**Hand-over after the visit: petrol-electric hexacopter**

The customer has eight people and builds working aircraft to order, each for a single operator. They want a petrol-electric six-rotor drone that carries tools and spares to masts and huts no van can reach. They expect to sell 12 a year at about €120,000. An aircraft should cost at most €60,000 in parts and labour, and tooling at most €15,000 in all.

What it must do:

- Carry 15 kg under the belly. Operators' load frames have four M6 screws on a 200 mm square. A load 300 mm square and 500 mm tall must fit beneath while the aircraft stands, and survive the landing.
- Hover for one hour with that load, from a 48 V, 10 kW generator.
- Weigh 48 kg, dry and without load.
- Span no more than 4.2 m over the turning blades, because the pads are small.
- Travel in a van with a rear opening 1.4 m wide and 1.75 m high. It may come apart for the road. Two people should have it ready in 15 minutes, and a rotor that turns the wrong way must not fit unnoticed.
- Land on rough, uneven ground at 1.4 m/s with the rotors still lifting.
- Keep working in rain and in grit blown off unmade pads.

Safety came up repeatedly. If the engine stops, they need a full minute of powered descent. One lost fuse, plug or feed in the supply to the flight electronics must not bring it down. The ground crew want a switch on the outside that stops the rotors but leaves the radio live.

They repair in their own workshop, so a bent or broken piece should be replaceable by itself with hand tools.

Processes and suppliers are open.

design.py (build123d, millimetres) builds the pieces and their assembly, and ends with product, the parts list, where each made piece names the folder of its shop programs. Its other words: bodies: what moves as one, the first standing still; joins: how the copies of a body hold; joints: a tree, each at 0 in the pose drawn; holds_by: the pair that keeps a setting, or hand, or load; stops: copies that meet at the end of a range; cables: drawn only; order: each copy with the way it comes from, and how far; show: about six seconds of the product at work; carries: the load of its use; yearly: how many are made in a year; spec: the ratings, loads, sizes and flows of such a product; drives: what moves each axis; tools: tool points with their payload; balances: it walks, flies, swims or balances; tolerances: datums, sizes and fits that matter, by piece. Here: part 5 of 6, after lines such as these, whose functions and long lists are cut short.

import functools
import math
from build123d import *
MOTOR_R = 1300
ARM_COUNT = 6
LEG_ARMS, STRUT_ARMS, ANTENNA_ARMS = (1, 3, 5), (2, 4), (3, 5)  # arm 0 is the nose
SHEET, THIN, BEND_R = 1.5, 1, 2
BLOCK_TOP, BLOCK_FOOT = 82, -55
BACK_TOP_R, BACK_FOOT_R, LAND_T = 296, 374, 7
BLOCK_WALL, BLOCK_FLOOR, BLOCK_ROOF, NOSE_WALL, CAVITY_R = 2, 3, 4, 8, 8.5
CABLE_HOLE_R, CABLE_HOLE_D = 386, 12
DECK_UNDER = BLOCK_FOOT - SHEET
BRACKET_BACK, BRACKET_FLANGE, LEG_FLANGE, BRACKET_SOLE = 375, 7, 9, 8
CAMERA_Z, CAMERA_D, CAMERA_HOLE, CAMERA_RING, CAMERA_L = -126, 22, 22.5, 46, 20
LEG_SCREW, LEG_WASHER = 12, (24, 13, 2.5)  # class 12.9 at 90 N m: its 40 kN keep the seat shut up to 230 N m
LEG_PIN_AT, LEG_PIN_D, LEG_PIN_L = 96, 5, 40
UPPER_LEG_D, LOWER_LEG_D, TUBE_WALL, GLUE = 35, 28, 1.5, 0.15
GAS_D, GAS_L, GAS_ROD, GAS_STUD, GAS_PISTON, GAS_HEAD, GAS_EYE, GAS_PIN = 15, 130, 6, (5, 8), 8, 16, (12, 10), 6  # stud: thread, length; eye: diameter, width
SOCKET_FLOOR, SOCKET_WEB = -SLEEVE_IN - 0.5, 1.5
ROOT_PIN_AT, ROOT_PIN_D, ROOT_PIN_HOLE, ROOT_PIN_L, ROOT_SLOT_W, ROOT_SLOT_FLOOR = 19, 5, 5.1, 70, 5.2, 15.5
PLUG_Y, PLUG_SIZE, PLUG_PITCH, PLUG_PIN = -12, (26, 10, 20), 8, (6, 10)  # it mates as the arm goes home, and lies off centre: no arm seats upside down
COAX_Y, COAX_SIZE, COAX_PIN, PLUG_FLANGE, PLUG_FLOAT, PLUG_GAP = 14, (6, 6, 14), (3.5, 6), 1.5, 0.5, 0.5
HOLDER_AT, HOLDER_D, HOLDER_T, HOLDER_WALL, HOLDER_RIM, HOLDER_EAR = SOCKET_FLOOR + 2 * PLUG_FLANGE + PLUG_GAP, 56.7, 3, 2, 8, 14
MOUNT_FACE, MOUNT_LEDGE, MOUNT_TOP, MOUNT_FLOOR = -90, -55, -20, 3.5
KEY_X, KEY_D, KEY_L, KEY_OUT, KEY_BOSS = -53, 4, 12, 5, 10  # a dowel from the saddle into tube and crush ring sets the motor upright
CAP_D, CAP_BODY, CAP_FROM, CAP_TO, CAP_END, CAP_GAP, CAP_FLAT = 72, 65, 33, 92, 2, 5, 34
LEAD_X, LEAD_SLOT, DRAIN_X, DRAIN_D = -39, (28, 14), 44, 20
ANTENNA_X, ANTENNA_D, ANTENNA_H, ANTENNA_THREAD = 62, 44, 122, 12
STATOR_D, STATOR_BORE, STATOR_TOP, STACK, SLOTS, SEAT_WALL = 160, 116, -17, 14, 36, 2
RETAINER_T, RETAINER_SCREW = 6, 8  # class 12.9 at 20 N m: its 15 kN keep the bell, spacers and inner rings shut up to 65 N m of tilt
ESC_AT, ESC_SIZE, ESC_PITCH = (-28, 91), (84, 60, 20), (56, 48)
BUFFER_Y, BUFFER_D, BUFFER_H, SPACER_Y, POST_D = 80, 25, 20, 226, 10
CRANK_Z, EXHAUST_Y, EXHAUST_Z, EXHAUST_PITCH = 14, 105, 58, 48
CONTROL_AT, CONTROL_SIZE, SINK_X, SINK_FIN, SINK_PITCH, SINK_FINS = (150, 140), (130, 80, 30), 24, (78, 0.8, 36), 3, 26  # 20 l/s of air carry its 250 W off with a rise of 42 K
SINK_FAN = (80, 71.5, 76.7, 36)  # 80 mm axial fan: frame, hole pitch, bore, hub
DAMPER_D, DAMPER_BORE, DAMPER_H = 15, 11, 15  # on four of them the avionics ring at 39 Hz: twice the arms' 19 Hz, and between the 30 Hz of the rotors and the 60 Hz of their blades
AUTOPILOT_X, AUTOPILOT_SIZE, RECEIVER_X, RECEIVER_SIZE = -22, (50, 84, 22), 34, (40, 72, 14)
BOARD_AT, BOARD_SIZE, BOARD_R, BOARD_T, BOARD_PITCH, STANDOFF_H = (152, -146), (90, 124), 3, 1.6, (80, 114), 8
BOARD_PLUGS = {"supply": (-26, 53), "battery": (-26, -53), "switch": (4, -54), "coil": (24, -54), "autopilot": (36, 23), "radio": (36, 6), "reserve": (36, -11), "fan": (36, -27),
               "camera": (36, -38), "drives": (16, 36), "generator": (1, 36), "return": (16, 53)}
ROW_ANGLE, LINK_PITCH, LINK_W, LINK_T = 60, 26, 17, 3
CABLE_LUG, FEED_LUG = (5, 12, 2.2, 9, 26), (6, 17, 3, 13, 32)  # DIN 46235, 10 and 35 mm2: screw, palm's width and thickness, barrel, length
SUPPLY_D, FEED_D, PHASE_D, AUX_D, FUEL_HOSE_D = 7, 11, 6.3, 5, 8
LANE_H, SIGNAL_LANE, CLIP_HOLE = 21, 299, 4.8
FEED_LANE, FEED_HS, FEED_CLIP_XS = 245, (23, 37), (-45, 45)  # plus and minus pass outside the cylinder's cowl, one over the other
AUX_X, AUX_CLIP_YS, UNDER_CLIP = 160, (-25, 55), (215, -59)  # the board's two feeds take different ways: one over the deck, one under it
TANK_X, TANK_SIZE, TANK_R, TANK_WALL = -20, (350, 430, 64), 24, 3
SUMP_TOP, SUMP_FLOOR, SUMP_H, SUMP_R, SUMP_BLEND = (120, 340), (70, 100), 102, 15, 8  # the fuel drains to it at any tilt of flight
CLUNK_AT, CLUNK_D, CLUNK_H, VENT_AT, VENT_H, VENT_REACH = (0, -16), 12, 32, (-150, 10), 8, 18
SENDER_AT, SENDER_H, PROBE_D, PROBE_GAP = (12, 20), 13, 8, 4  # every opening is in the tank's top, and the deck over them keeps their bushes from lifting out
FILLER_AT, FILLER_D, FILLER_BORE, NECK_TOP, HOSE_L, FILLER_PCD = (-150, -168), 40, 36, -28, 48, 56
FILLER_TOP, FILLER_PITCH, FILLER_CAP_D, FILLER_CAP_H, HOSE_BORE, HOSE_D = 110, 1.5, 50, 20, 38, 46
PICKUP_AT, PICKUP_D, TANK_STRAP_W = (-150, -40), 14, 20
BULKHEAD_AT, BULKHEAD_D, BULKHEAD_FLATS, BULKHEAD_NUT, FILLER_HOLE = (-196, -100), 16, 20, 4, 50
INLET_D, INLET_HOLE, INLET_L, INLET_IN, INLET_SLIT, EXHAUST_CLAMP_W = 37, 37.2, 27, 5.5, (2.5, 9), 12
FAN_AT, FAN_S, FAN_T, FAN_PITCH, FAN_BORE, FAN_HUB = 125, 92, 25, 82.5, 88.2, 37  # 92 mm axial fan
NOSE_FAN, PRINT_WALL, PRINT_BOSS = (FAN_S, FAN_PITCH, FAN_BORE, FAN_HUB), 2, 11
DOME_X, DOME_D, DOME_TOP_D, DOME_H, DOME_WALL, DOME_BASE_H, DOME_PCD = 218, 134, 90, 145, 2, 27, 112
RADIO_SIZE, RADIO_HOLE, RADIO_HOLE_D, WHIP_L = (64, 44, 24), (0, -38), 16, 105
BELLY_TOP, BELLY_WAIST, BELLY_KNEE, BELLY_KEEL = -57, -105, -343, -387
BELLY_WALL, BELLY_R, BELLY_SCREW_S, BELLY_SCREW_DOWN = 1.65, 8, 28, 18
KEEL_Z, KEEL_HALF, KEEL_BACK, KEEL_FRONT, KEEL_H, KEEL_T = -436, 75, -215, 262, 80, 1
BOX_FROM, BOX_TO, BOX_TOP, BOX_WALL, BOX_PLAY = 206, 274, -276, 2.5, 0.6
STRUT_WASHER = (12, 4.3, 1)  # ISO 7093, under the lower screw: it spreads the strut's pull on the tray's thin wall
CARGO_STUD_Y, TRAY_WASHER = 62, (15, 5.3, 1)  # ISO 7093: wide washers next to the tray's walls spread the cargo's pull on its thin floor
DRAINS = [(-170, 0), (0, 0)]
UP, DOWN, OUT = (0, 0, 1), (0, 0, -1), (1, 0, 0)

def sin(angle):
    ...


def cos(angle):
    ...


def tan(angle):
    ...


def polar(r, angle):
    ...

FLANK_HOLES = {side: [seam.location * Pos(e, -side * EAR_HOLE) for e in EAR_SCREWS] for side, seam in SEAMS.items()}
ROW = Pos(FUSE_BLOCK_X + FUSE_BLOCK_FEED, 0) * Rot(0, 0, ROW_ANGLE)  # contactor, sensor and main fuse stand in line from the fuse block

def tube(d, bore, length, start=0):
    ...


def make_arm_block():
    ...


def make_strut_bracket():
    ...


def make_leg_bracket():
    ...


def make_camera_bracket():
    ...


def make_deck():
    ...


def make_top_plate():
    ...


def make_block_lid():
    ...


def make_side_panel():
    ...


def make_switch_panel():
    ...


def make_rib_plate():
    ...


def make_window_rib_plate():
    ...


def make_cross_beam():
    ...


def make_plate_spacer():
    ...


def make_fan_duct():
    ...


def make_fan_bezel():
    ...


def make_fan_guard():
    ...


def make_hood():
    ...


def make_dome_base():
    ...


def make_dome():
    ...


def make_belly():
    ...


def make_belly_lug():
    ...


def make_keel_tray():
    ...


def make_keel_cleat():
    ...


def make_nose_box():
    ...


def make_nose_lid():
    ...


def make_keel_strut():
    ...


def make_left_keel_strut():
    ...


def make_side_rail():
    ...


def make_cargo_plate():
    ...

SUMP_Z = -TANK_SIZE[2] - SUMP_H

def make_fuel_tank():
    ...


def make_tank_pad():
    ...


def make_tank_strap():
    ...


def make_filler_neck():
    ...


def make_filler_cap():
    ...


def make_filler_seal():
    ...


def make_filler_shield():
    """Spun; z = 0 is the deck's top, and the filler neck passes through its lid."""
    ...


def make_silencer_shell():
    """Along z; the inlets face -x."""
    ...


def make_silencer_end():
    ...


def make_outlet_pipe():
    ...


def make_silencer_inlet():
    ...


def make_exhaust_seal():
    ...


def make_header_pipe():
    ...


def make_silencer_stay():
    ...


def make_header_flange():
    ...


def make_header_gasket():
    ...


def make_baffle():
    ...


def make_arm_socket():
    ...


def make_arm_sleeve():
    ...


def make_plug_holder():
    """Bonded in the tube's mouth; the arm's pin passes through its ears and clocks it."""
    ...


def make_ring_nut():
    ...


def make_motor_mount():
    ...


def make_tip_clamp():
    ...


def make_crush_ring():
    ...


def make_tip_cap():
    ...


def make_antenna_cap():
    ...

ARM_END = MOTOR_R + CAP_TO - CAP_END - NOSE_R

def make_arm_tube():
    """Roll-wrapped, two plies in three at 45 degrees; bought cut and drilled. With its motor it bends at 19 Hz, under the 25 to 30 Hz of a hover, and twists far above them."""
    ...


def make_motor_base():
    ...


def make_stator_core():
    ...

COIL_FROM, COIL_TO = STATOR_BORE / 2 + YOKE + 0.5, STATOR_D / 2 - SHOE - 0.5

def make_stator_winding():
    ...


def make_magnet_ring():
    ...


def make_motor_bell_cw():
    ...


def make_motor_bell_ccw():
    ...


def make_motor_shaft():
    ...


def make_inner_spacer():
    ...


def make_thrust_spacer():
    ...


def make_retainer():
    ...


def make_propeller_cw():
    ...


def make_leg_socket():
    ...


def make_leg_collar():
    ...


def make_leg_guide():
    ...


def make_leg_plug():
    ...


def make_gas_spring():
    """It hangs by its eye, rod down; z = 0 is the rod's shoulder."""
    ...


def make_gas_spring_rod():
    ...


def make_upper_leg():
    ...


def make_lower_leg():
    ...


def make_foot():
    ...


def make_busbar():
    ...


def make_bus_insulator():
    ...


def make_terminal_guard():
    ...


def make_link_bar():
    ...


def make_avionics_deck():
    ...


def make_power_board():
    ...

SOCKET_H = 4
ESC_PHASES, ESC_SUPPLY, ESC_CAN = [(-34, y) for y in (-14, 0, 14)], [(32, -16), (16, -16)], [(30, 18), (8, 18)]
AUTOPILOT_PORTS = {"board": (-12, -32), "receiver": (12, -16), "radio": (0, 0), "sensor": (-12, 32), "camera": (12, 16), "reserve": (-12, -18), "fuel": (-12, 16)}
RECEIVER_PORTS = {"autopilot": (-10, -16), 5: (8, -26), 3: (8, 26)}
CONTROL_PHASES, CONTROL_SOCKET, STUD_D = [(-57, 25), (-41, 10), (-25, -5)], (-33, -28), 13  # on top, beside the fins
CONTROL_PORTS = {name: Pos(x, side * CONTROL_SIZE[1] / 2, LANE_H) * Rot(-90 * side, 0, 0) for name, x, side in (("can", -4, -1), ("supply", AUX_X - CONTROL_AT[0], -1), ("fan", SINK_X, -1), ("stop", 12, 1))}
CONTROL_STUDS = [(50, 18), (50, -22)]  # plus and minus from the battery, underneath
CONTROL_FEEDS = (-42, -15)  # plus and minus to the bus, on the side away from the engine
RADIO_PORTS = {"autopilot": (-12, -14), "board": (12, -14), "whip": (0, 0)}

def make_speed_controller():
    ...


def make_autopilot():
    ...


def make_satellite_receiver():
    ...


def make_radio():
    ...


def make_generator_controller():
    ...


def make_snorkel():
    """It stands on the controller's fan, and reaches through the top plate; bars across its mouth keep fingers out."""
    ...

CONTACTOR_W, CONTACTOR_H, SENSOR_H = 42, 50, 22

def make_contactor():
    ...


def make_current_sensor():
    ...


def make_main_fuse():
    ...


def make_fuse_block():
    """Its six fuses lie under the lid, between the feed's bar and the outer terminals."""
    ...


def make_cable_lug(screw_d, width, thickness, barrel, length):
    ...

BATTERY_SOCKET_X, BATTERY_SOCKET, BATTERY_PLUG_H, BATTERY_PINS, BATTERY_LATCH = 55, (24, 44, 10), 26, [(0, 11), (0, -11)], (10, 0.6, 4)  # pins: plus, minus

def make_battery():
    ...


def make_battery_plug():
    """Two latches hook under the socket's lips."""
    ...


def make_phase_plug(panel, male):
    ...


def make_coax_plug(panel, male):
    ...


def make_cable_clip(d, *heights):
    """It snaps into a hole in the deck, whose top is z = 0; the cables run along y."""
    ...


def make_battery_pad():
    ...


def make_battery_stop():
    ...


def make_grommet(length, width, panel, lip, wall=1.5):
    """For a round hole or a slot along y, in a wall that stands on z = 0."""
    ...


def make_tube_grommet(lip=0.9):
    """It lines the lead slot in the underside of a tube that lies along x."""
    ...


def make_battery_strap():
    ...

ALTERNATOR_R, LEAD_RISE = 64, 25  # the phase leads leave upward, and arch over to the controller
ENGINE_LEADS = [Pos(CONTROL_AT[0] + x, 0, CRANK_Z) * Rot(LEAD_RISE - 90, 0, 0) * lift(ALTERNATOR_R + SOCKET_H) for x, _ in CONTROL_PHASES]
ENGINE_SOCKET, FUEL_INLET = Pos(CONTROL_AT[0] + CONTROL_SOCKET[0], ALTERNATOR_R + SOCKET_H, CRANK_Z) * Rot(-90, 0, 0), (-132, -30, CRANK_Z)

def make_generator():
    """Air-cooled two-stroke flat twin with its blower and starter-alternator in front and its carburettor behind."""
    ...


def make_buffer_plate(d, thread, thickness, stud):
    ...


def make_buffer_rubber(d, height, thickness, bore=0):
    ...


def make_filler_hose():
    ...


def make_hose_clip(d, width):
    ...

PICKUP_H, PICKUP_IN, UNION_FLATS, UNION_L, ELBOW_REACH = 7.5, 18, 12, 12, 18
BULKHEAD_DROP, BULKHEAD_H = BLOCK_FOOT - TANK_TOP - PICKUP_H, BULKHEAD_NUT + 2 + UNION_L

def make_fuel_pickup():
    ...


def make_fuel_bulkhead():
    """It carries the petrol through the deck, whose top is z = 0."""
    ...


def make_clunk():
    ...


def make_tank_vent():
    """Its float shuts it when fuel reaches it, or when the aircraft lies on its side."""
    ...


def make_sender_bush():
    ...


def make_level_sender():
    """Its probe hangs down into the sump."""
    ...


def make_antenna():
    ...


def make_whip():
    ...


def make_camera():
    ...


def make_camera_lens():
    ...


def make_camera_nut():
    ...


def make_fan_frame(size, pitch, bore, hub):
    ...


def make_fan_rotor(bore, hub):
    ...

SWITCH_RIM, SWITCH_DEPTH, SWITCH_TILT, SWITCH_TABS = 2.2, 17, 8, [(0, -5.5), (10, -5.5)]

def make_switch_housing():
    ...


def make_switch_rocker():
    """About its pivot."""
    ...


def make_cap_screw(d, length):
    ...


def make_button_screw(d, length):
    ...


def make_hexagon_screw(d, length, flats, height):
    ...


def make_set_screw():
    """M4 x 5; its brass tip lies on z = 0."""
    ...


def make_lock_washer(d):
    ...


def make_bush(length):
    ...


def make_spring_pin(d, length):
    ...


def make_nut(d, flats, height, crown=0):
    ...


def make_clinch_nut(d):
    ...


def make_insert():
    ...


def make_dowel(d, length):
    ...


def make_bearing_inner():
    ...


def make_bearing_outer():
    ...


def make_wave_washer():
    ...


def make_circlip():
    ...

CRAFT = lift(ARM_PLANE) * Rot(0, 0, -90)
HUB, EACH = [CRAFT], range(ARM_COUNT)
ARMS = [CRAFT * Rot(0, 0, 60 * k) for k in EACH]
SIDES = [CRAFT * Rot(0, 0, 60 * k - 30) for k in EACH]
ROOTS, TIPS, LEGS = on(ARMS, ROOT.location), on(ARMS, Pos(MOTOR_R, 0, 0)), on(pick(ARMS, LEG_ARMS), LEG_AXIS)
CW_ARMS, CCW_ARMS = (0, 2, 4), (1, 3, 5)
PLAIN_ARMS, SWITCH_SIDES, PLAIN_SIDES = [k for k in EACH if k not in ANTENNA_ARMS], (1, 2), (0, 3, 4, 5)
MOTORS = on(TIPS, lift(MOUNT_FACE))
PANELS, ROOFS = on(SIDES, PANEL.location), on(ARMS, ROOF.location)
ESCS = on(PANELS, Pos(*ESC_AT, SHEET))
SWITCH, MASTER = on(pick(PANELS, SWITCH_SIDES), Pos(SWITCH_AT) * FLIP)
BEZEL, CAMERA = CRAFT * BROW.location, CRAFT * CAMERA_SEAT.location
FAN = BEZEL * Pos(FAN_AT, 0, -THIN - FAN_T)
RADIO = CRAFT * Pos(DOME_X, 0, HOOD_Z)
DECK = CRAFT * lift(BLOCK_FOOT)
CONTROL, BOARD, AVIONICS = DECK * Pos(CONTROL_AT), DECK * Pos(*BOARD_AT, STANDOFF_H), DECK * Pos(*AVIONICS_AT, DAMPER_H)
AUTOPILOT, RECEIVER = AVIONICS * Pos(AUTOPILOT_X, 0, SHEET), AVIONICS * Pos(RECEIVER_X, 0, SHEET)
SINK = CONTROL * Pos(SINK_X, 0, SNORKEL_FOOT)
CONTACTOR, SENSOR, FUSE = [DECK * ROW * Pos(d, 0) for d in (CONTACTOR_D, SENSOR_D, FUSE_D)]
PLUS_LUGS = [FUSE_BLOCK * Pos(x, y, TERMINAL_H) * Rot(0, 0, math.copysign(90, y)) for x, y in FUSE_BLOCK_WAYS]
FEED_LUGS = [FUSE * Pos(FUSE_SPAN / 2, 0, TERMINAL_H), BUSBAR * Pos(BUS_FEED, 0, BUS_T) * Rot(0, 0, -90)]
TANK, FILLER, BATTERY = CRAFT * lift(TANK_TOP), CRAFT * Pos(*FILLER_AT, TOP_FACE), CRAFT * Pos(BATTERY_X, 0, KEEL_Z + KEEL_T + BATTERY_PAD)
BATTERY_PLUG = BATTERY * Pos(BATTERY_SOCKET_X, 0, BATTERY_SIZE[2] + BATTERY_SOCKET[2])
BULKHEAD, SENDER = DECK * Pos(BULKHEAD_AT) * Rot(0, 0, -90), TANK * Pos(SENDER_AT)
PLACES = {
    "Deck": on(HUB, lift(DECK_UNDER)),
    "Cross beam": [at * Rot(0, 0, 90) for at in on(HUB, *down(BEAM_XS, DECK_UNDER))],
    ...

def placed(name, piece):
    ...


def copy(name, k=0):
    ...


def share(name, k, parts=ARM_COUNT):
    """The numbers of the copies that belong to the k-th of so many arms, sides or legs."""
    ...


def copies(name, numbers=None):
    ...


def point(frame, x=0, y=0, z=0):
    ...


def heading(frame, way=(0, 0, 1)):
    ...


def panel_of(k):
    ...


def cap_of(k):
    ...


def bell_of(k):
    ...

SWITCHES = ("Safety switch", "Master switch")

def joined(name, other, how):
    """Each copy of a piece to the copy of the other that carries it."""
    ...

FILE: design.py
# Camera nut, whip nut, bulkhead nut and the studs of antennas and gas springs get thread lock too.
JOINS = [join for row in (
    # A clinch nut or stud is held by the sheet that flows into its undercut, an insert by the nylon that melts into its knurl
    ("Belly nut", "Belly lug", "press"), ("Top plate nut", "Top plate", "press"), ("Tray nut M4", "Keel tray", "press"), ("Cleat nut", "Keel cleat", "press"), ("Cargo nut", "Cargo plate", "press"),
    ("Cargo stud", "Cargo plate", "press"),
    ("Duct insert", "Fan duct", "press"), ("Bezel insert", "Fan bezel", "press"), ("Dome insert", "Dome", "press"), ("Box insert", "Nose box", "press"),
    # The straps pass through slots in the tray and draw the battery down on its pad
    ("Battery strap", "Battery", "tie"), ("Battery pad", "Keel tray", "glue"), ("Battery stop", "Keel tray", "glue"), ("Battery", "Battery pad", "rests"), ("Battery plug", "Battery", "snap"),
    # Hose and feet are rubber, stretched over their seats; the clips squeeze the hose
    ("Filler hose", "Fuel tank", "press"), ("Filler hose", "Filler neck", "press"), ("Hose clip", "Filler hose", "clamp"), ("Foot", "Lower leg", "press"),
    ("Camera lens", "Camera", "glue"), ("Cable clip", "Deck", "snap"), ("Feed clip", "Deck", "snap"),
    ("Fuel pickup", "Fuel tank", "snap"), ("Tank vent", "Fuel tank", "snap"), ("Sender bush", "Fuel tank", "snap"), ("Clunk", "Fuel tank", "rests"), ("Filler grommet", "Deck", "snap"), ("Filler shield", "Deck", "glue"),
    ("Filler seal", "Filler cap", "snap"), ("Tank pad", "Cross beam", "glue"),
    ("Silencer end", "Silencer shell", "weld"), ("Baffle", "Silencer shell", "weld"), ("Outlet pipe", "Silencer end", "weld"), ("Silencer inlet", "Silencer shell", "weld"),
    ("Silencer stay", "Silencer shell", "weld"), ("Header pipe", "Header flange", "weld"),
    ("Exhaust seal", "Header pipe", "press"), ("Exhaust clamp", "Silencer inlet", "clamp"),
    ("Upper leg", "Leg socket", "glue"), ("Leg pin", "Leg socket", "press"), ("Leg collar", "Upper leg", "glue"), ("Leg plug", "Lower leg", "glue"),
    ("Gas spring pin", "Upper leg", "press"), ("Gas spring pin", "Gas spring", "press"),
    ("Arm sleeve", "Arm tube", "glue"), ("Arm pin", "Arm sleeve", "glue"), ("Crush ring", "Arm tube", "glue"), ("Tip clamp", "Arm tube", "clamp"), ("Motor mount", "Arm tube", "clamp"),
    ("Mount dowel", "Motor mount", "press"), ("Tube grommet", "Arm tube", "snap"), ("Plug holder", "Arm tube", "glue"), ("Phase plug", "Plug holder", "snap"), ("Phase socket", "Arm socket", "snap"),
    ("Camera grommet", "Camera bracket", "snap"), ("Hood grommet", "Hood", "snap"), ("Lead grommet", "Motor mount", "snap"), ("Stator core", "Motor base", "glue"),
) for join in joined(*row)]
JOINS += [[nut, copy(*panel_of(k)), "press"] for k in EACH for nut in copies("Panel nut", share("Panel nut", k))]
JOINS += [[copy(*cap_of(k)), copy("Arm tube", k), "glue"] for k in EACH]
JOINS += [[copy("Magnet ring", k), copy(*bell_of(k)), "glue"] for k in EACH]
JOINS += [[copy("Bearing outer ring", 2 * k), copy("Motor base", k), "glue"] for k in EACH]  # retaining compound fixes the upper bearing; the lower one floats on its wave washer
JOINS += [[copy(name), copy("Switch panel", n), "snap"] for n, name in enumerate(SWITCHES)]
JOINS += [[copy("Speed controller", k), copy(*panel_of(k)), "glue"] for k in range(2)]  # thermal adhesive holds the front two until their rib plates are screwed on
JOINS += [[copy(plug, n), copy(panel, k), "snap"] for n, k in enumerate(ANTENNA_ARMS) for plug, panel in (("Antenna plug", "Plug holder"), ("Antenna jack", "Arm socket"))]


# ---------------------------------------------------------------- order of assembly

def put(name, numbers=None, way=UP, travel=40):
    """Steps that bring copies in from a side of their own; those that come the same way share a step."""
    steps = {}
    for k in range(len(PLACES[name])) if numbers is None else numbers:
        steps.setdefault(tuple(v + 0 for v in heading(PLACES[name][k], way)), []).append(copy(name, k))
    return [{"put": names, "from": side, "travel": travel} for side, names in steps.items()]


def bring(names, frame, way=UP, travel=40):
    return [{"put": names, "from": heading(frame, way), "travel": travel}]


def dodge(names, frame, *moves):
    """A way in of several straight moves, given from the piece's place outward."""
    return [{"put": names, "path": [heading(frame, move) for move in moves]}]


def group(name, steps, frame, way=UP, travel=40):
    return [{"group": name, "steps": steps}, *bring(["@" + name], frame, way, travel)]


def buffers(kind):
    """Rubber mounts, each with its two plates."""
    return [step for k in range(4) for step in bring([copy(kind + " plate", k), copy(kind + " rubber", k), copy(kind + " plate", k + 4)], CRAFT)]


def deck_steps():
    avionics = put("Avionics deck") + put("Flight controller") + put("Satellite receiver") + put("Avionics screw, thread lock")
    return [*put("Deck"), *put("Cross beam"), *put("Beam screw"), *put("Beam nut"), *put("Cable clip"), *put("Feed clip"), *put("Fuel bulkhead", way=DOWN), *put("Bulkhead nut"), *put("Filler grommet"),
            *put("Generator controller"), *put("Bus insulator"), *put("Fuse block"), *put("Contactor"), *put("Current sensor"), *put("Main fuse"), *put("Deck screw, thread lock"),
            *bring(["Controller fan frame-1", "Controller fan rotor-1"], CRAFT), *put("Snorkel"), *put("Snorkel screw, nylon lock patch", travel=60),
            *put("Busbar"), *put("Busbar screw, nylon lock patch"), *put("Link bar"), *put("Cable lug", range(9)), *put("Cable lug", range(9, 12)), *put("Feed lug"),
            *put("Terminal washer"), *put("Terminal screw"), *put("Feed washer"), *put("Feed screw"), *put("Terminal guard"), *put("Guard screw, nylon lock patch"),
            *put("Board standoff"), *put("Board screw, thread lock", range(4)), *put("Power board"), *put("Board screw, thread lock", range(4, 8)),
            *buffers("Damper"), *put("Damper nut", range(4)), *group("avionics", avionics, CRAFT), *put("Damper nut", range(4, 8)),
            *buffers("Engine mount"), *put("Engine mount nut", range(4)), *put("Generator", travel=80), *put("Engine mount nut", range(4, 8))]


def leg_steps(n):
    """With its pin driven out, a gas spring comes out with the lower tube."""
    lower = [*put("Lower leg", [n]), *put("Leg plug", [n], DOWN), *bring([copy("Gas spring", n), copy("Gas spring rod", n)], LEGS[n], DOWN), *put("Foot", [n])]
    leg = [*put("Leg socket", [n]), *put("Upper leg", [n], travel=100), *put("Leg pin", [n], travel=50), *put("Leg guide", [n], travel=110), *put("Leg collar", [n]),
           *group(f"lower leg {n + 1}", lower, LEGS[n], travel=400), *put("Gas spring pin", [n], travel=50)]
    return group(f"leg {n + 1}", leg, LEGS[n], travel=130) + put("Leg washer", [n], travel=160) + put("Leg screw, thread lock", [n], travel=160)


def panel_steps(k):
    """The screws for the ears go in through the blocks' roof windows."""
    name, n = panel_of(k)
    nuts, ears, flanks = share("Panel nut", k), [], []
    for nut, screw_, (side, at) in zip(nuts[4:], share("Flank screw, thread lock", k), [(side, at) for side, holes in FLANK_HOLES.items() for at in holes]):
        block = SIDES[k] * Rot(0, 0, -30 * side)
        ears += dodge([copy("Panel nut", nut)], block, (0, 5 * side, 0), (-100, 0, 0))
        flanks += dodge([copy("Flank screw, thread lock", screw_)], block, (0, -60 * side, 0), (BACK_FOOT_R - at.position.X, 0, 0), (0, 0, 160))
    steps = put(name, [n]) + put("Panel nut", nuts[:4], travel=5) + ears + put("Speed controller", [k])
    if k in SWITCH_SIDES:
        steps += bring([copy(SWITCHES[n]), copy(SWITCHES[n] + " rocker")], PLACES[SWITCHES[n]][0])
    if k >= 2:
        steps += put("Controller screw, thread lock", share("Controller screw, thread lock", k))
    lug = put("Belly lug", [k]) + put("Belly nut", share("Belly nut", k), travel=5)
    return [*group(f"side {k + 1}", steps, SIDES[k], OUT, 200), *group(f"lug {k + 1}", lug, CRAFT, DOWN), *put("Panel foot screw, thread lock", share("Panel foot screw, thread lock", k)), *flanks]


def rib_steps():
    """The rib plates lean over the panels' top screws, so they come after them."""
    return [*put("Panel top screw, thread lock"), *put("Rib plate", way=DOWN), *put("Window rib plate", way=DOWN), *put("Controller screw, thread lock", range(8))]


def frame_steps():
    camera = put("Camera bracket") + bring(["Camera-1", "Camera lens-1"], CAMERA) + put("Camera nut", travel=18)
    steps = [*put("Arm block", way=OUT, travel=200), *put("Leg bracket", way=DOWN), *put("Strut bracket", way=DOWN), *group("camera", camera, CRAFT, DOWN),
             *put("Bracket screw, thread lock", travel=160), *put("Camera grommet", travel=160)]
    return steps + [step for n in range(len(LEGS)) for step in leg_steps(n)]


def fuel_steps():
    rise = SUMP_H + (TANK_SIZE[2] - CLUNK_H) / 2 - TANK_WALL
    clunk = dodge(["Clunk-1"], CRAFT, (0, 0, rise), (PICKUP_AT[0] - CLUNK_AT[0], PICKUP_AT[1] - CLUNK_AT[1], 0), (0, 0, 80))
    tank, top = [*put("Fuel tank"), *clunk, *put("Fuel pickup"), *put("Tank vent"), *bring(["Level sender-1", "Sender bush-1"], CRAFT, travel=180)], put("Top plate") + put("Top plate nut")
    return [*bring(copies("Tank pad"), CRAFT, DOWN), *group("tank", tank, CRAFT, DOWN, 150), *put("Plate spacer"), *put("Tank strap", way=DOWN, travel=130), *put("Strap screw, thread lock"),
            *put("Filler hose"), *put("Hose clip", [0], travel=60), *put("Hose clip", [1]), *put("Filler shield", travel=60), *group("top", top, CRAFT), *put("Top plate screw, thread lock"),
            *put("Filler neck", travel=120), *put("Filler screw, thread lock"), *group("cap", put("Filler cap") + put("Filler seal", way=DOWN), CRAFT)]


def keel_steps():
    cargo, box = put("Cargo plate") + put("Cargo nut") + put("Cargo stud", way=DOWN), put("Nose box") + put("Box insert")
    cleats = [step for n in range(2) for step in group(f"cleat {n + 1}", put("Keel cleat", [n]) + put("Cleat nut", share("Cleat nut", n, 2), travel=5), CRAFT)]
    belly = [*put("Belly"), *cleats, *put("Belly bush", range(12, 16)), *put("Belly screw, thread lock", range(12, 16))]
    keel = [*put("Keel tray"), *put("Tray nut M4"), *put("Keel strut", way=OUT), *put("Left keel strut", way=OUT), *put("Strut washer"), *put("Tray screw, thread lock"),
            *group("cargo face", cargo, CRAFT, DOWN), *put("Tray washer"), *put("Tray nut M5"),
            *put("Battery pad", travel=90), *put("Battery stop", travel=90), *put("Battery", travel=90), {"put": copies("Battery strap"), "in_place": "wound"},
            *group("nose box", box, CRAFT, OUT, 80), *put("Box bush"), *put("Box screw, thread lock")]
    return [*group("belly", belly, CRAFT, DOWN, 340), *put("Belly bush", range(12)), *put("Belly screw, thread lock", range(12)), *put("Side rail", way=DOWN), *group("keel", keel, CRAFT, DOWN, 280),
            *put("Strut screw, thread lock"), *put("Cleat screw, thread lock"), *dodge(["Battery plug-1"], CRAFT, (0, 0, 14), (120, 0, 0)), *put("Nose lid"), *put("Nose lid screw, nylon lock patch")]

def top_steps():
    silencer = [*put("Silencer shell"), *put("Baffle", travel=120), *put("Silencer end", way=DOWN), *put("Outlet pipe"), *put("Silencer inlet", way=DOWN), *put("Silencer stay", way=DOWN),
                *put("Exhaust clamp", way=DOWN)]
    dome = put("Dome") + put("Dome insert") + put("Whip antenna") + put("Whip nut")
    hood = [*put("Hood"), *put("Hood grommet"), *put("Radio"), *put("Radio screw, thread lock"), *put("Dome base"), *group("dome", dome, CRAFT), *put("Dome screw, nylon lock patch")]
    fan = [*put("Fan bezel"), *put("Bezel insert"), *put("Fan guard", way=DOWN), *bring(["Fan frame-1", "Fan rotor-1"], FAN, DOWN), *put("Fan screw, nylon lock patch")]
    headers = [step for n in range(2) for step in group(f"header {n + 1}", put("Header pipe", [n]) + put("Header flange", [n], DOWN), CRAFT, travel=80)]
    return [*put("Header gasket"), *headers, *put("Header washer", range(4), travel=80), *put("Header screw", range(4), travel=80), *put("Exhaust seal"),
            *group("silencer", silencer, CRAFT, travel=80), *put("Header washer", range(4, 8)), *put("Header screw", range(4, 8)), *group("duct", put("Fan duct") + put("Duct insert"), ROOFS[0]), *put("Duct screw, nylon lock patch", range(2), travel=60),
            *group("fan", fan, BEZEL), *put("Duct screw, nylon lock patch", range(2, 6)), *group("hood", hood, CRAFT), *put("Hood screw, thread lock"), *put("Block lid"), *put("Lid screw, thread lock")]


def arm_steps(k):
    """The leads are threaded through mount and tube, and their contacts then latch into the plug."""
    def bearing(n):
        return bring([copy("Bearing outer ring", 2 * k + n), copy("Bearing inner ring", 2 * k + n)], MOTORS[k], DOWN, 70)

    def one(name, way=UP, travel=40):
        return put(name, share(name, k), way, travel)

    def with_antenna(name, way=UP):
        return put(name, [ANTENNA_ARMS.index(k)], way, 60) if k in ANTENNA_ARMS else []

    name, n = bell_of(k)
    rotor = put(name, [n]) + one("Magnet ring") + one("Motor shaft", DOWN, 90) + one("Thrust spacer", travel=70)
    motor = [*one("Motor base"), *bearing(0), *one("Inner spacer", DOWN, 60), *bearing(1), *one("Wave spring washer", DOWN), *one("Circlip", DOWN),
             *bring([copy("Stator core", k), copy("Stator winding", k)], MOTORS[k], DOWN), *group(f"bell {k + 1}", rotor, MOTORS[k], DOWN, 70), *one("Retainer"), *one("Retainer screw, thread lock"),
             *one("Motor mount"), *one("Mount dowel"), *one("Lead grommet", travel=80), *one("Motor screw, thread lock", travel=80)]
    name, n = cap_of(k)
    arm = [*one("Arm tube"), *one("Crush ring", travel=160), *one("Tube grommet", DOWN), *one("Plug holder", DOWN), *one("Arm sleeve", DOWN, 130), *one("Arm pin", travel=80), *one("Ring nut", travel=ARM_END),
           *group(f"motor {k + 1}", motor, TIPS[k], DOWN), *one("Tip clamp", travel=60), *one("Clamp screw, thread lock", travel=90), *put(name, [n], OUT, 70), *with_antenna("Satellite antenna"),
           *one("Phase plug", DOWN), *with_antenna("Antenna plug", DOWN)]
    return [*one("Arm socket"), *one("Socket screw, thread lock"), *one("Phase socket", DOWN, 70), *with_antenna("Antenna jack", DOWN), *group(f"arm {k + 1}", arm, ROOTS[k], travel=70), *one("Ring nut set screw")]


ORDER = [*deck_steps(), *frame_steps(), *[step for k in EACH for step in panel_steps(k)], *fuel_steps(), *rib_steps(), *keel_steps(), *[step for k in EACH for step in arm_steps(k)],
         *top_steps(), *put("Propeller CW", way=DOWN), *put("Propeller CCW", way=DOWN), *put("Propeller washer", way=DOWN), *put("Propeller screw, thread lock")]


# ---------------------------------------------------------------- harness

RED_LEAD, BLACK_LEAD, SIGNAL_LEAD, HOSE_LINE = "red rubber", "black rubber", "grey rubber", "yellow rubber"
LANE_Z, LOOM_R, LEAD_Z, COAX_Z = BLOCK_FOOT + LANE_H, 275, 0, 12


def cable(d, finish, *path):
    """Straight runs between the points, with a bend of a little over three diameters' radius at each corner."""
    ways = [(b - a).normalized() for a, b in zip(path, path[1:])]
    through = [(path[0], ways[0])]
    for corner, a, b in zip(path[1:], ways, ways[1:]):
        back = 3.3 * d * tan(a.get_angle(b) / 2)
        through += [(corner - a * back, a), (corner + b * back, b)]
    return {"d": d, "finish": finish, "through": [["frame", tuple(p), tuple(way)] for p, way in [*through, (path[-1], ways[-1])]]}


def run(frame, *points):
    return [point(frame, *p) for p in points]


def rise(frame, at, z, height):
    """A terminal on top of a unit, and the corner above it."""
    return run(frame, (*at, z), (*at, z + height))


def port(frame, size, at, height):
    return rise(frame, at, size[2] + SOCKET_H, height)


def plug(name, height, pin=0):
    return rise(BOARD * Pos(pin, 0), BOARD_PLUGS[name], BOARD_T, height)


def loom(r, z, bearings):
    return [point(CRAFT, *polar(r, bearing), z) for bearing in bearings]


def lane(r, bearings):
    """Corners of a run round the deck, whose straights pass through the clips at r."""
    return loom(r / cos(15), LANE_Z, bearings)


def plug_back(name, n, size, pin=0):
    """Where a lead leaves an arm's plug or socket, and a corner behind it."""
    return rise(PLACES[name][n], (pin, 0), size[2], 60)


def phase_leads(k):
    """In the arm the three lie in one braided sleeve, held by the plug and by the grommet at the tip."""
    drop, bend_z, end = MOTOR_R + LEAD_X + 1, MOUNT_FACE + STATOR_TOP + 4.5, MOTOR_R - COIL_FROM + 0.5
    for n, post in enumerate(ESC_PHASES):
        y, pin = (n - 1) * (PHASE_D + 0.2), (n - 1) * PLUG_PITCH
        yield cable(PHASE_D, BLACK_LEAD, *port(ESCS[k], ESC_SIZE, post, 32), point(ARMS[k], 305 - 8 * n, pin - 34, 14 * n - 24), *plug_back("Phase socket", k, PLUG_SIZE, pin * (1, -1)[k in CCW_ARMS])[::-1])
        yield cable(PHASE_D, BLACK_LEAD, *plug_back("Phase plug", k, PLUG_SIZE, pin), *run(ARMS[k], (drop, y, LEAD_Z), (drop, y, bend_z), (end, y, bend_z)))


def control_port(name, reach, pin=0):
    return rise(CONTROL * CONTROL_PORTS[name], (pin, 0), SOCKET_H, reach)


def battery_lead(y, reach, z=BATTERY_PLUG_H / 2 + 2):
    """The leads leave the plug's back, clear of the nose box, in a loop that lets it be drawn forward."""
    return run(BATTERY_PLUG, *[(-BATTERY_SOCKET[0] / 2 - x, y, z) for x in (0, reach)])


def lug_end(lug, size, beyond=0):
    return point(lug, size[4] + beyond, 0, size[3] / 2)


def supply_leads():
    """A plus lead from its fuse and a minus lead from the busbar, round the deck to each controller."""
    for k, lug in enumerate(PLACES["Cable lug"]):
        at = lug_end(CRAFT.inverse() * lug, CABLE_LUG)
        plus, way, r = k < len(PLUS_LUGS), math.copysign(1, at.Y), -at.X
        passed = k % 3 if not plus else 2 - k % 3
        side = (3 - passed if way > 0 else 4 + passed) % ARM_COUNT
        passing = lane(r, [180 - way * (15 + 30 * n) for n in range(2 * passed)])
        yield cable(SUPPLY_D, RED_LEAD if plus else BLACK_LEAD, point(CRAFT, *at), *passing, point(SIDES[side], r, way * r * tan(15), LANE_Z),
                    *port(ESCS[side], ESC_SIZE, ESC_SUPPLY[not plus], 50 if plus else 36)[::-1])


def power_leads():
    side = CONTROL_SIZE[1] / 2 + SOCKET_H
    starts = [[point(CONTROL, x, side, FEED_HS[0]), point(CONTROL, x, FEED_LANE - CONTROL_AT[1], h)] for x, h in zip(CONTROL_FEEDS, FEED_HS)]
    yield cable(FEED_D, RED_LEAD, *starts[0], point(DECK * ROW, FEED_LANE / sin(ROW_ANGLE), 0, FEED_HS[0]), lug_end(FEED_LUGS[0], FEED_LUG))
    yield cable(FEED_D, BLACK_LEAD, *starts[1], *run(DECK, (-110, FEED_LANE, FEED_HS[1]), (-215, 150, 48), (-310, 92, 35)), lug_end(FEED_LUGS[1], FEED_LUG, 30), lug_end(FEED_LUGS[1], FEED_LUG))
    for pin, stud, finish in zip(BATTERY_PINS, CONTROL_STUDS, (RED_LEAD, BLACK_LEAD)):
        yield cable(FEED_D, finish, *battery_lead(pin[1], 72 if pin[1] > 0 else 56), *rise(CONTROL, stud, -SOCKET_H, -40)[::-1])
    for start, post in zip(ENGINE_LEADS, CONTROL_PHASES):
        reach = (CONTROL_AT[1] + post[1] - start.position.Y) / cos(LEAD_RISE)
        yield cable(FEED_D, BLACK_LEAD, *rise(CRAFT * start, (0, 0), 0, reach), point(CONTROL, *post, CONTROL_SIZE[2] + SOCKET_H))
    yield cable(AUX_D, BLACK_LEAD, point(CRAFT * ENGINE_SOCKET), *port(CONTROL, CONTROL_SIZE, CONTROL_SOCKET, CRANK_Z - BLOCK_FOOT - CONTROL_SIZE[2] - SOCKET_H)[::-1])
    yield cable(AUX_D, RED_LEAD, *control_port("supply", 140), point(CRAFT, AUX_X + 4, -72, 2), *plug("supply", 48)[::-1])
    (x, y), z = UNDER_CLIP, DECK_UNDER - LANE_H
    yield cable(AUX_D, RED_LEAD, *battery_lead(-18, 30, 5), *run(CRAFT, (x, y + 35, z), (x, y - 70, z), (x, y - 70, -12)), *plug("battery", 34)[::-1])


def hoses():
    """From the clunk to the tank's elbow, from there through the deck to the carburettor, and from the vent valve out under the keel."""
    low = PICKUP_IN + FUEL_HOSE_D * 3.5
    yield cable(FUEL_HOSE_D, HOSE_LINE, *run(TANK, (*PICKUP_AT, -PICKUP_IN), (*PICKUP_AT, -low), (*CLUNK_AT, -low), (*CLUNK_AT, SUMP_Z + TANK_WALL + CLUNK_H)))
    x, y = PICKUP_AT
    yield cable(FUEL_HOSE_D, HOSE_LINE, *run(TANK, (x - ELBOW_REACH, y, PICKUP_H), (BULKHEAD_AT[0], y, PICKUP_H)), point(BULKHEAD, -ELBOW_REACH, 0, -BULKHEAD_DROP))
    yield cable(FUEL_HOSE_D, HOSE_LINE, point(BULKHEAD, z=BULKHEAD_H), *run(CRAFT, (*BULKHEAD_AT, CRANK_Z), (FUEL_INLET[0], BULKHEAD_AT[1], CRANK_Z), FUEL_INLET))
    x, y = VENT_AT
    yield cable(6, HOSE_LINE, *run(TANK, (x - VENT_REACH, y, VENT_H), (x - 60, y, VENT_H), (x - 60, y, -100)), *run(CRAFT, (*DRAINS[0], BELLY_KNEE), (*DRAINS[0], KEEL_Z - 8)))


def signal_leads():
    def autopilot(name, height):
        return port(AUTOPILOT, AUTOPILOT_SIZE, AUTOPILOT_PORTS[name], height)[::-1]

    def can(k, n):
        return port(ESCS[k], ESC_SIZE, ESC_CAN[n], 25)

    def from_radio(name, x):
        hole = RADIO_HOLE[0] + x, RADIO_HOLE[1]
        return port(RADIO, RADIO_SIZE, RADIO_PORTS[name], 14) + run(RADIO, (*hole, RADIO_SIZE[2] + SOCKET_H + 14), (*hole, -80))

    def from_camera(y):
        return run(CAMERA, (0, y, -CAMERA_L), (0, y, -CAMERA_L - 20)) + run(CRAFT, (CABLE_HOLE_R, y, -34), (345, 30 + 2 * y, -20), (305, 5 * y, 30))

    paths = [plug("drives", 60) + can(0, 0)[::-1], *[can(k, 1) + can(k + 1, 0)[::-1] for k in range(ARM_COUNT - 1)],
             can(ARM_COUNT - 1, 1) + run(CRAFT, (95, -262, 40)) + plug("return", 100)[::-1],
             plug("generator", 70) + run(CRAFT, (150, 78, 24)) + control_port("can", 18)[::-1],
             rise(SINK * Rot(90, 0, 0), (0, FAN_T / 2), SINK_FAN[0] / 2 - 0.2, 18) + control_port("fan", 14)[::-1],
             plug("autopilot", 40) + autopilot("board", 14), plug("reserve", 48) + autopilot("reserve", 22),
             run(SENDER, (0, -10, PICKUP_H), (0, -SIGNAL_LANE - SENDER_AT[1], PICKUP_H)) + lane(SIGNAL_LANE + 1.5, (-75, -45)) + run(CRAFT, (250, -120, -2)) + autopilot("fuel", 34),
             plug("coil", 50) + run(CRAFT, (122, -255, -14)) + lane(SIGNAL_LANE, range(-75, -136, -30)) + loom(LOOM_R, 30, (-165, 180)) + rise(CONTACTOR, (0, 0), CONTACTOR_H + SOCKET_H, 30)[::-1],
             rise(SENSOR, (0, 0), SENSOR_H + SOCKET_H, 30) + lane(SIGNAL_LANE - 1.5, range(135, 44, -30)) + run(CRAFT, (248, 110, -5)) + autopilot("sensor", 50),
             port(RECEIVER, RECEIVER_SIZE, RECEIVER_PORTS["autopilot"], 24) + autopilot("receiver", 16),
             from_radio("board", 2) + plug("radio", 85)[::-1], from_radio("autopilot", -2) + autopilot("radio", 30),
             from_camera(-2) + run(CRAFT, (290, -90, 30)) + plug("camera", 54)[::-1], from_camera(2) + autopilot("camera", 22),
             run(FAN, (FAN_S / 2 - 0.2, 0, FAN_T / 2), (FAN_S / 2 + 14, 0, FAN_T / 2)) + run(CRAFT, (245, -60, 112), (245, -60, 66)) + plug("fan", 110)[::-1],
             port(RADIO, RADIO_SIZE, RADIO_PORTS["whip"], DOME_BASE_H + DOME_H - 10 - RADIO_SIZE[2] - SOCKET_H)]
    for n, (x, y) in enumerate((x, side * y) for side in (1, -1) for x, y in SWITCH_TABS):
        pin, tab = 3 * n - 4.5, (x, y, -SWITCH_DEPTH - 9)
        paths.append(run(SWITCH, tab, (x, y, -SWITCH_DEPTH - 70)) + run(CRAFT, (205 + x, -80, 30 - pin)) + plug("switch", 84 - pin, pin)[::-1])
        way = run(MASTER, tab, (x, y, -SWITCH_DEPTH - 50)) + run(CRAFT, (110 + x / 2, 262 + x / 2, 30 + y / 2))
        if n < 2:
            paths.append(way + control_port("stop", 30, x / 2 - 2.5)[::-1])
        else:
            paths.append(way + run(CRAFT, (215, 200, 30 + pin), (230 + x / 2, 130, 10), (230 + x / 2, 130, -150), (190, 0.4 * x + 10, -265)) + battery_lead(0.4 * x - 2, 18)[::-1])
    for n, (k, way) in enumerate(zip(ANTENNA_ARMS, (loom(LOOM_R, 30, [165]) + lane(SIGNAL_LANE + 1.5, range(135, 44, -30)), loom(LOOM_R, 46, (-45, -15))))):
        tip = MOTOR_R + ANTENNA_X
        paths.append(run(ARMS[k], (tip, 0, CAP_FLAT - 3.5), (tip, 0, COAX_Z)) + plug_back("Antenna plug", n, COAX_SIZE)[::-1])
        paths.append(plug_back("Antenna jack", n, COAX_SIZE) + way + port(RECEIVER, RECEIVER_SIZE, RECEIVER_PORTS[k], 40)[::-1])
    return [cable(3, SIGNAL_LEAD, *path) for path in paths]


if __name__ == "__main__":
    assembly = Compound(children=[
        *placed("Deck", make_deck()),  # Deck
        *placed("Cross beam", make_cross_beam()),  # Cross beam
        *placed("Beam screw", make_cap_screw(5, 12)),  # Beam screw
        *placed("Beam nut", make_nut(5, 8, 4.7, 1.5)),  # Beam nut
        *placed("Arm block", make_arm_block()),  # Arm block
        *placed("Leg bracket", make_leg_bracket()),  # Leg bracket
        *placed("Strut bracket", make_strut_bracket()),  # Strut bracket
        *placed("Camera bracket", make_camera_bracket()),  # Camera bracket
        *placed("Bracket screw, thread lock", make_cap_screw(5, 12)),  # Bracket screw, thread lock
        *placed("Camera", make_camera()),  # Camera
        *placed("Camera lens", make_camera_lens()),  # Camera lens
        *placed("Camera nut", make_camera_nut()),  # Camera nut
        *placed("Camera grommet", make_grommet(CABLE_HOLE_D, CABLE_HOLE_D, BLOCK_FLOOR + SHEET + BRACKET_FLANGE, 1)),  # Camera grommet
        *placed("Side panel", make_side_panel()),  # Side panel
        *placed("Switch panel", make_switch_panel()),  # Switch panel
        *placed("Rib plate", make_rib_plate()),  # Rib plate
        *placed("Window rib plate", make_window_rib_plate()),  # Window rib plate
        *placed("Panel nut", make_clinch_nut(4)),  # Panel nut
        *placed("Flank screw, thread lock", make_button_screw(4, 6)),  # Flank screw, thread lock
        *placed("Speed controller", make_speed_controller()),  # Speed controller
        *placed("Controller screw, thread lock", make_button_screw(3, 8)),  # Controller screw, thread lock
        *placed("Safety switch", make_switch_housing()),  # Safety switch
        *placed("Safety switch rocker", make_switch_rocker()),  # Safety switch rocker
        *placed("Master switch", make_switch_housing()),  # Master switch
        *placed("Master switch rocker", make_switch_rocker()),  # Master switch rocker
        *placed("Belly lug", make_belly_lug()),  # Belly lug
        *placed("Belly nut", make_clinch_nut(4)),  # Belly nut
        *placed("Panel foot screw, thread lock", make_button_screw(4, 8)),  # Panel foot screw, thread lock
        *placed("Top plate", make_top_plate()),  # Top plate
        *placed("Top plate nut", make_clinch_nut(4)),  # Top plate nut
        *placed("Top plate screw, thread lock", make_button_screw(5, 10)),  # Top plate screw, thread lock
        *placed("Panel top screw, thread lock", make_button_screw(4, 6)),  # Panel top screw, thread lock
        *placed("Plate spacer", make_plate_spacer()),  # Plate spacer
        *placed("Block lid", make_block_lid()),  # Block lid
        *placed("Lid screw, thread lock", make_button_screw(3, 6)),  # Lid screw, thread lock
        *placed("Fan duct", make_fan_duct()),  # Fan duct
        *placed("Duct insert", make_insert()),  # Duct insert
        *placed("Fan bezel", make_fan_bezel()),  # Fan bezel
        *placed("Bezel insert", make_insert()),  # Bezel insert
        *placed("Duct screw, nylon lock patch", make_button_screw(3, 16)),  # Duct screw, nylon lock patch
        *placed("Fan guard", make_fan_guard()),  # Fan guard
        *placed("Fan frame", make_fan_frame(*NOSE_FAN)),  # Fan frame
        *placed("Fan rotor", make_fan_rotor(*NOSE_FAN[2:])),  # Fan rotor
        *placed("Fan screw, nylon lock patch", make_cap_screw(3, 35)),  # Fan screw, nylon lock patch
        *placed("Hood", make_hood()),  # Hood
        *placed("Hood screw, thread lock", make_button_screw(4, 6)),  # Hood screw, thread lock
        *placed("Hood grommet", make_grommet(RADIO_HOLE_D, RADIO_HOLE_D, THIN, 2)),  # Hood grommet
        *placed("Radio", make_radio()),  # Radio
        *placed("Radio screw, thread lock", make_button_screw(3, 8)),  # Radio screw, thread lock
        *placed("Dome base", make_dome_base()),  # Dome base
        *placed("Dome", make_dome()),  # Dome
        *placed("Dome insert", make_insert()),  # Dome insert
        *placed("Dome screw, nylon lock patch", make_cap_screw(3, 35)),  # Dome screw, nylon lock patch
        *placed("Whip antenna", make_whip()),  # Whip antenna
        *placed("Whip nut", make_nut(8, 13, 4)),  # Whip nut
        *placed("Belly", make_belly()),  # Belly
        *placed("Belly bush", make_bush(BELLY_WALL)),  # Belly bush
        *placed("Belly screw, thread lock", make_button_screw(4, 8)),  # Belly screw, thread lock
        *placed("Keel cleat", make_keel_cleat()),  # Keel cleat
        *placed("Cleat nut", make_clinch_nut(4)),  # Cleat nut
        *placed("Cleat screw, thread lock", make_button_screw(4, 6)),  # Cleat screw, thread lock
        *placed("Keel tray", make_keel_tray()),  # Keel tray
        *placed("Tray nut M4", make_clinch_nut(4)),  # Tray nut M4
        *placed("Tray washer", tube(*TRAY_WASHER)),  # Tray washer
        *placed("Tray nut M5", make_nut(5, 8, 4.7, 1.5)),  # Tray nut M5
        *placed("Keel strut", make_keel_strut()),  # Keel strut
        *placed("Left keel strut", make_left_keel_strut()),  # Left keel strut
        *placed("Strut washer", tube(*STRUT_WASHER)),  # Strut washer
        *placed("Tray screw, thread lock", make_hexagon_screw(4, 8, 7, 2.8)),  # Tray screw, thread lock
        *placed("Side rail", make_side_rail()),  # Side rail
        *placed("Strut screw, thread lock", make_cap_screw(4, 25)),  # Strut screw, thread lock
        *placed("Nose box", make_nose_box()),  # Nose box
        *placed("Box bush", make_bush(BOX_WALL)),  # Box bush
        *placed("Box screw, thread lock", make_button_screw(4, 8)),  # Box screw, thread lock
        *placed("Box insert", make_insert()),  # Box insert
        *placed("Nose lid", make_nose_lid()),  # Nose lid
        *placed("Nose lid screw, nylon lock patch", make_button_screw(3, 8)),  # Nose lid screw, nylon lock patch
        *placed("Cargo plate", make_cargo_plate()),  # Cargo plate
        *placed("Cargo nut", make_clinch_nut(6)),  # Cargo nut
        *placed("Cargo stud", make_dowel(5, 12)),  # Cargo stud
        *placed("Battery pad", make_battery_pad()),  # Battery pad
        *placed("Battery stop", make_battery_stop()),  # Battery stop
        *placed("Battery", make_battery()),  # Battery
        *placed("Battery plug", make_battery_plug()),  # Battery plug
        *placed("Battery strap", make_battery_strap()),  # Battery strap
        *placed("Generator", make_generator()),  # Generator
        *placed("Engine mount plate", make_buffer_plate(BUFFER_D, 6, 2, 18)),  # Engine mount plate
        *placed("Engine mount rubber", make_buffer_rubber(BUFFER_D, BUFFER_H, 2)),  # Engine mount rubber
        *placed("Engine mount nut", make_nut(6, 10, 5.2, 1.8)),  # Engine mount nut
        *placed("Fuel tank", make_fuel_tank()),  # Fuel tank
        *placed("Fuel pickup", make_fuel_pickup()),  # Fuel pickup
        *placed("Clunk", make_clunk()),  # Clunk
        *placed("Tank vent", make_tank_vent()),  # Tank vent
        *placed("Level sender", make_level_sender()),  # Level sender
        *placed("Sender bush", make_sender_bush()),  # Sender bush
        *placed("Fuel bulkhead", make_fuel_bulkhead()),  # Fuel bulkhead
        *placed("Bulkhead nut", make_nut(BULKHEAD_D, BULKHEAD_FLATS, BULKHEAD_NUT)),  # Bulkhead nut
        *placed("Filler grommet", make_grommet(FILLER_HOLE, FILLER_HOLE, SHEET, 3, (FILLER_HOLE - FILLER_D) / 2)),  # Filler grommet
        *placed("Tank pad", make_tank_pad()),  # Tank pad
        *placed("Tank strap", make_tank_strap()),  # Tank strap
        *placed("Strap screw, thread lock", make_cap_screw(5, 16)),  # Strap screw, thread lock
        *placed("Filler hose", make_filler_hose()),  # Filler hose
        *placed("Filler shield", make_filler_shield()),  # Filler shield
        *placed("Hose clip", make_hose_clip(HOSE_D, 9)),  # Hose clip
        *placed("Filler neck", make_filler_neck()),  # Filler neck
        *placed("Filler screw, thread lock", make_button_screw(4, 8)),  # Filler screw, thread lock
        *placed("Filler seal", make_filler_seal()),  # Filler seal
        *placed("Filler cap", make_filler_cap()),  # Filler cap
        *placed("Silencer shell", make_silencer_shell()),  # Silencer shell
        *placed("Silencer end", make_silencer_end()),  # Silencer end
        *placed("Baffle", make_baffle()),  # Baffle
        *placed("Outlet pipe", make_outlet_pipe()),  # Outlet pipe
        *placed("Silencer inlet", make_silencer_inlet()),  # Silencer inlet
        *placed("Silencer stay", make_silencer_stay()),  # Silencer stay
        *placed("Header pipe", make_header_pipe()),  # Header pipe
        *placed("Exhaust seal", make_exhaust_seal()),  # Exhaust seal
        *placed("Exhaust clamp", make_hose_clip(INLET_D, EXHAUST_CLAMP_W)),  # Exhaust clamp
        *placed("Header flange", make_header_flange()),  # Header flange
        *placed("Header gasket", make_header_gasket()),  # Header gasket
        *placed("Header washer", make_lock_washer(5)),  # Header washer
        *placed("Header screw", make_cap_screw(5, 16)),  # Header screw
        *placed("Generator controller", make_generator_controller()),  # Generator controller
        *placed("Controller fan frame", make_fan_frame(*SINK_FAN)),  # Controller fan frame
        *placed("Controller fan rotor", make_fan_rotor(*SINK_FAN[2:])),  # Controller fan rotor
        *placed("Snorkel", make_snorkel()),  # Snorkel
        *placed("Snorkel screw, nylon lock patch", make_cap_screw(4, 35)),  # Snorkel screw, nylon lock patch
        *placed("Bus insulator", make_bus_insulator()),  # Bus insulator
        *placed("Contactor", make_contactor()),  # Contactor
        *placed("Current sensor", make_current_sensor()),  # Current sensor
        *placed("Main fuse", make_main_fuse()),  # Main fuse
        *placed("Fuse block", make_fuse_block()),  # Fuse block
        *placed("Deck screw, thread lock", make_button_screw(4, 10)),  # Deck screw, thread lock
        *placed("Busbar", make_busbar()),  # Busbar
        *placed("Busbar screw, nylon lock patch", make_button_screw(4, 14)),  # Busbar screw, nylon lock patch
        *placed("Link bar", make_link_bar()),  # Link bar
        *placed("Cable lug", make_cable_lug(*CABLE_LUG)),  # Cable lug
        *placed("Feed lug", make_cable_lug(*FEED_LUG)),  # Feed lug
        *placed("Terminal washer", make_lock_washer(5)),  # Terminal washer
        *placed("Terminal screw", make_button_screw(5, 12)),  # Terminal screw
        *placed("Feed washer", make_lock_washer(6)),  # Feed washer
        *placed("Feed screw", make_button_screw(6, 12)),  # Feed screw
        *placed("Terminal guard", make_terminal_guard()),  # Terminal guard
        *placed("Guard screw, nylon lock patch", make_button_screw(4, 8)),  # Guard screw, nylon lock patch
        *placed("Cable clip", make_cable_clip(SUPPLY_D, LANE_H)),  # Cable clip
        *placed("Feed clip", make_cable_clip(FEED_D, *FEED_HS)),  # Feed clip
        *placed("Board standoff", make_nut(3, 5.5, STANDOFF_H)),  # Board standoff
        *placed("Power board", make_power_board()),  # Power board
        *placed("Board screw, thread lock", make_button_screw(3, 5)),  # Board screw, thread lock
        *placed("Damper plate", make_buffer_plate(DAMPER_D, 4, 1.5, 10)),  # Damper plate
        *placed("Damper rubber", make_buffer_rubber(DAMPER_D, DAMPER_H, 1.5, DAMPER_BORE)),  # Damper rubber
        *placed("Damper nut", make_nut(4, 7, 3.2, 1.8)),  # Damper nut
        *placed("Avionics deck", make_avionics_deck()),  # Avionics deck
        *placed("Flight controller", make_autopilot()),  # Flight controller
        *placed("Satellite receiver", make_satellite_receiver()),  # Satellite receiver
        *placed("Avionics screw, thread lock", make_button_screw(3, 8)),  # Avionics screw, thread lock
        *placed("Leg socket", make_leg_socket()),  # Leg socket
        *placed("Leg washer", tube(*LEG_WASHER)),  # Leg washer
        *placed("Leg screw, thread lock", make_cap_screw(LEG_SCREW, 35)),  # Leg screw, thread lock
        *placed("Upper leg", make_upper_leg()),  # Upper leg
        *placed("Leg pin", make_spring_pin(LEG_PIN_D, LEG_PIN_L)),  # Leg pin
        *placed("Leg collar", make_leg_collar()),  # Leg collar
        *placed("Leg guide", make_leg_guide()),  # Leg guide
        *placed("Gas spring", make_gas_spring()),  # Gas spring
        *placed("Gas spring rod", make_gas_spring_rod()),  # Gas spring rod
        *placed("Gas spring pin", make_spring_pin(GAS_PIN, UPPER_LEG_D)),  # Gas spring pin
        *placed("Leg plug", make_leg_plug()),  # Leg plug
        *placed("Lower leg", make_lower_leg()),  # Lower leg
        *placed("Foot", make_foot()),  # Foot
        *placed("Arm socket", make_arm_socket()),  # Arm socket
        *placed("Socket screw, thread lock", make_cap_screw(5, 12)),  # Socket screw, thread lock
        *placed("Arm sleeve", make_arm_sleeve()),  # Arm sleeve
        *placed("Arm tube", make_arm_tube()),  # Arm tube
        *placed("Arm pin", make_dowel(ROOT_PIN_D, ROOT_PIN_L)),  # Arm pin
        *placed("Ring nut", make_ring_nut()),  # Ring nut
        *placed("Ring nut set screw", make_set_screw()),  # Ring nut set screw
        *placed("Plug holder", make_plug_holder()),  # Plug holder
        *placed("Phase plug", make_phase_plug(HOLDER_T, male=True)),  # Phase plug
        *placed("Phase socket", make_phase_plug(SOCKET_WEB, male=False)),  # Phase socket
        *placed("Antenna plug", make_coax_plug(HOLDER_T, male=True)),  # Antenna plug
        *placed("Antenna jack", make_coax_plug(SOCKET_WEB, male=False)),  # Antenna jack
        *placed("Crush ring", make_crush_ring()),  # Crush ring
        *placed("Tube grommet", make_tube_grommet()),  # Tube grommet
        *placed("Motor mount", make_motor_mount()),  # Motor mount

        *placed("Mount dowel", make_dowel(KEY_D, KEY_L)),  # Mount dowel
        *placed("Lead grommet", make_grommet(*LEAD_SLOT, MOUNT_FLOOR, 0.9)),  # Lead grommet
        *placed("Tip clamp", make_tip_clamp()),  # Tip clamp
        *placed("Clamp screw, thread lock", make_cap_screw(5, 80)),  # Clamp screw, thread lock
        *placed("Tip cap", make_tip_cap()),  # Tip cap
        *placed("Antenna cap", make_antenna_cap()),  # Antenna cap
        *placed("Satellite antenna", make_antenna()),  # Satellite antenna
        *placed("Motor base", make_motor_base()),  # Motor base
        *placed("Motor screw, thread lock", make_cap_screw(5, 16)),  # Motor screw, thread lock
        *placed("Stator core", make_stator_core()),  # Stator core
        *placed("Stator winding", make_stator_winding()),  # Stator winding
        *placed("Bearing outer ring", make_bearing_outer()),  # Bearing outer ring
        *placed("Wave spring washer", make_wave_washer()),  # Wave spring washer
        *placed("Circlip", make_circlip()),  # Circlip
        *placed("Bearing inner ring", make_bearing_inner()),  # Bearing inner ring
        *placed("Inner spacer", make_inner_spacer()),  # Inner spacer
        *placed("Thrust spacer", make_thrust_spacer()),  # Thrust spacer
        *placed("Motor bell CW", make_motor_bell_cw()),  # Motor bell CW
        *placed("Motor bell CCW", make_motor_bell_ccw()),  # Motor bell CCW
        *placed("Magnet ring", make_magnet_ring()),  # Magnet ring
        *placed("Motor shaft", make_motor_shaft()),  # Motor shaft
        *placed("Retainer", make_retainer()),  # Retainer
        *placed("Retainer screw, thread lock", make_cap_screw(RETAINER_SCREW, 20)),  # Retainer screw, thread lock
        *placed("Propeller CW", make_propeller_cw()),  # Propeller CW
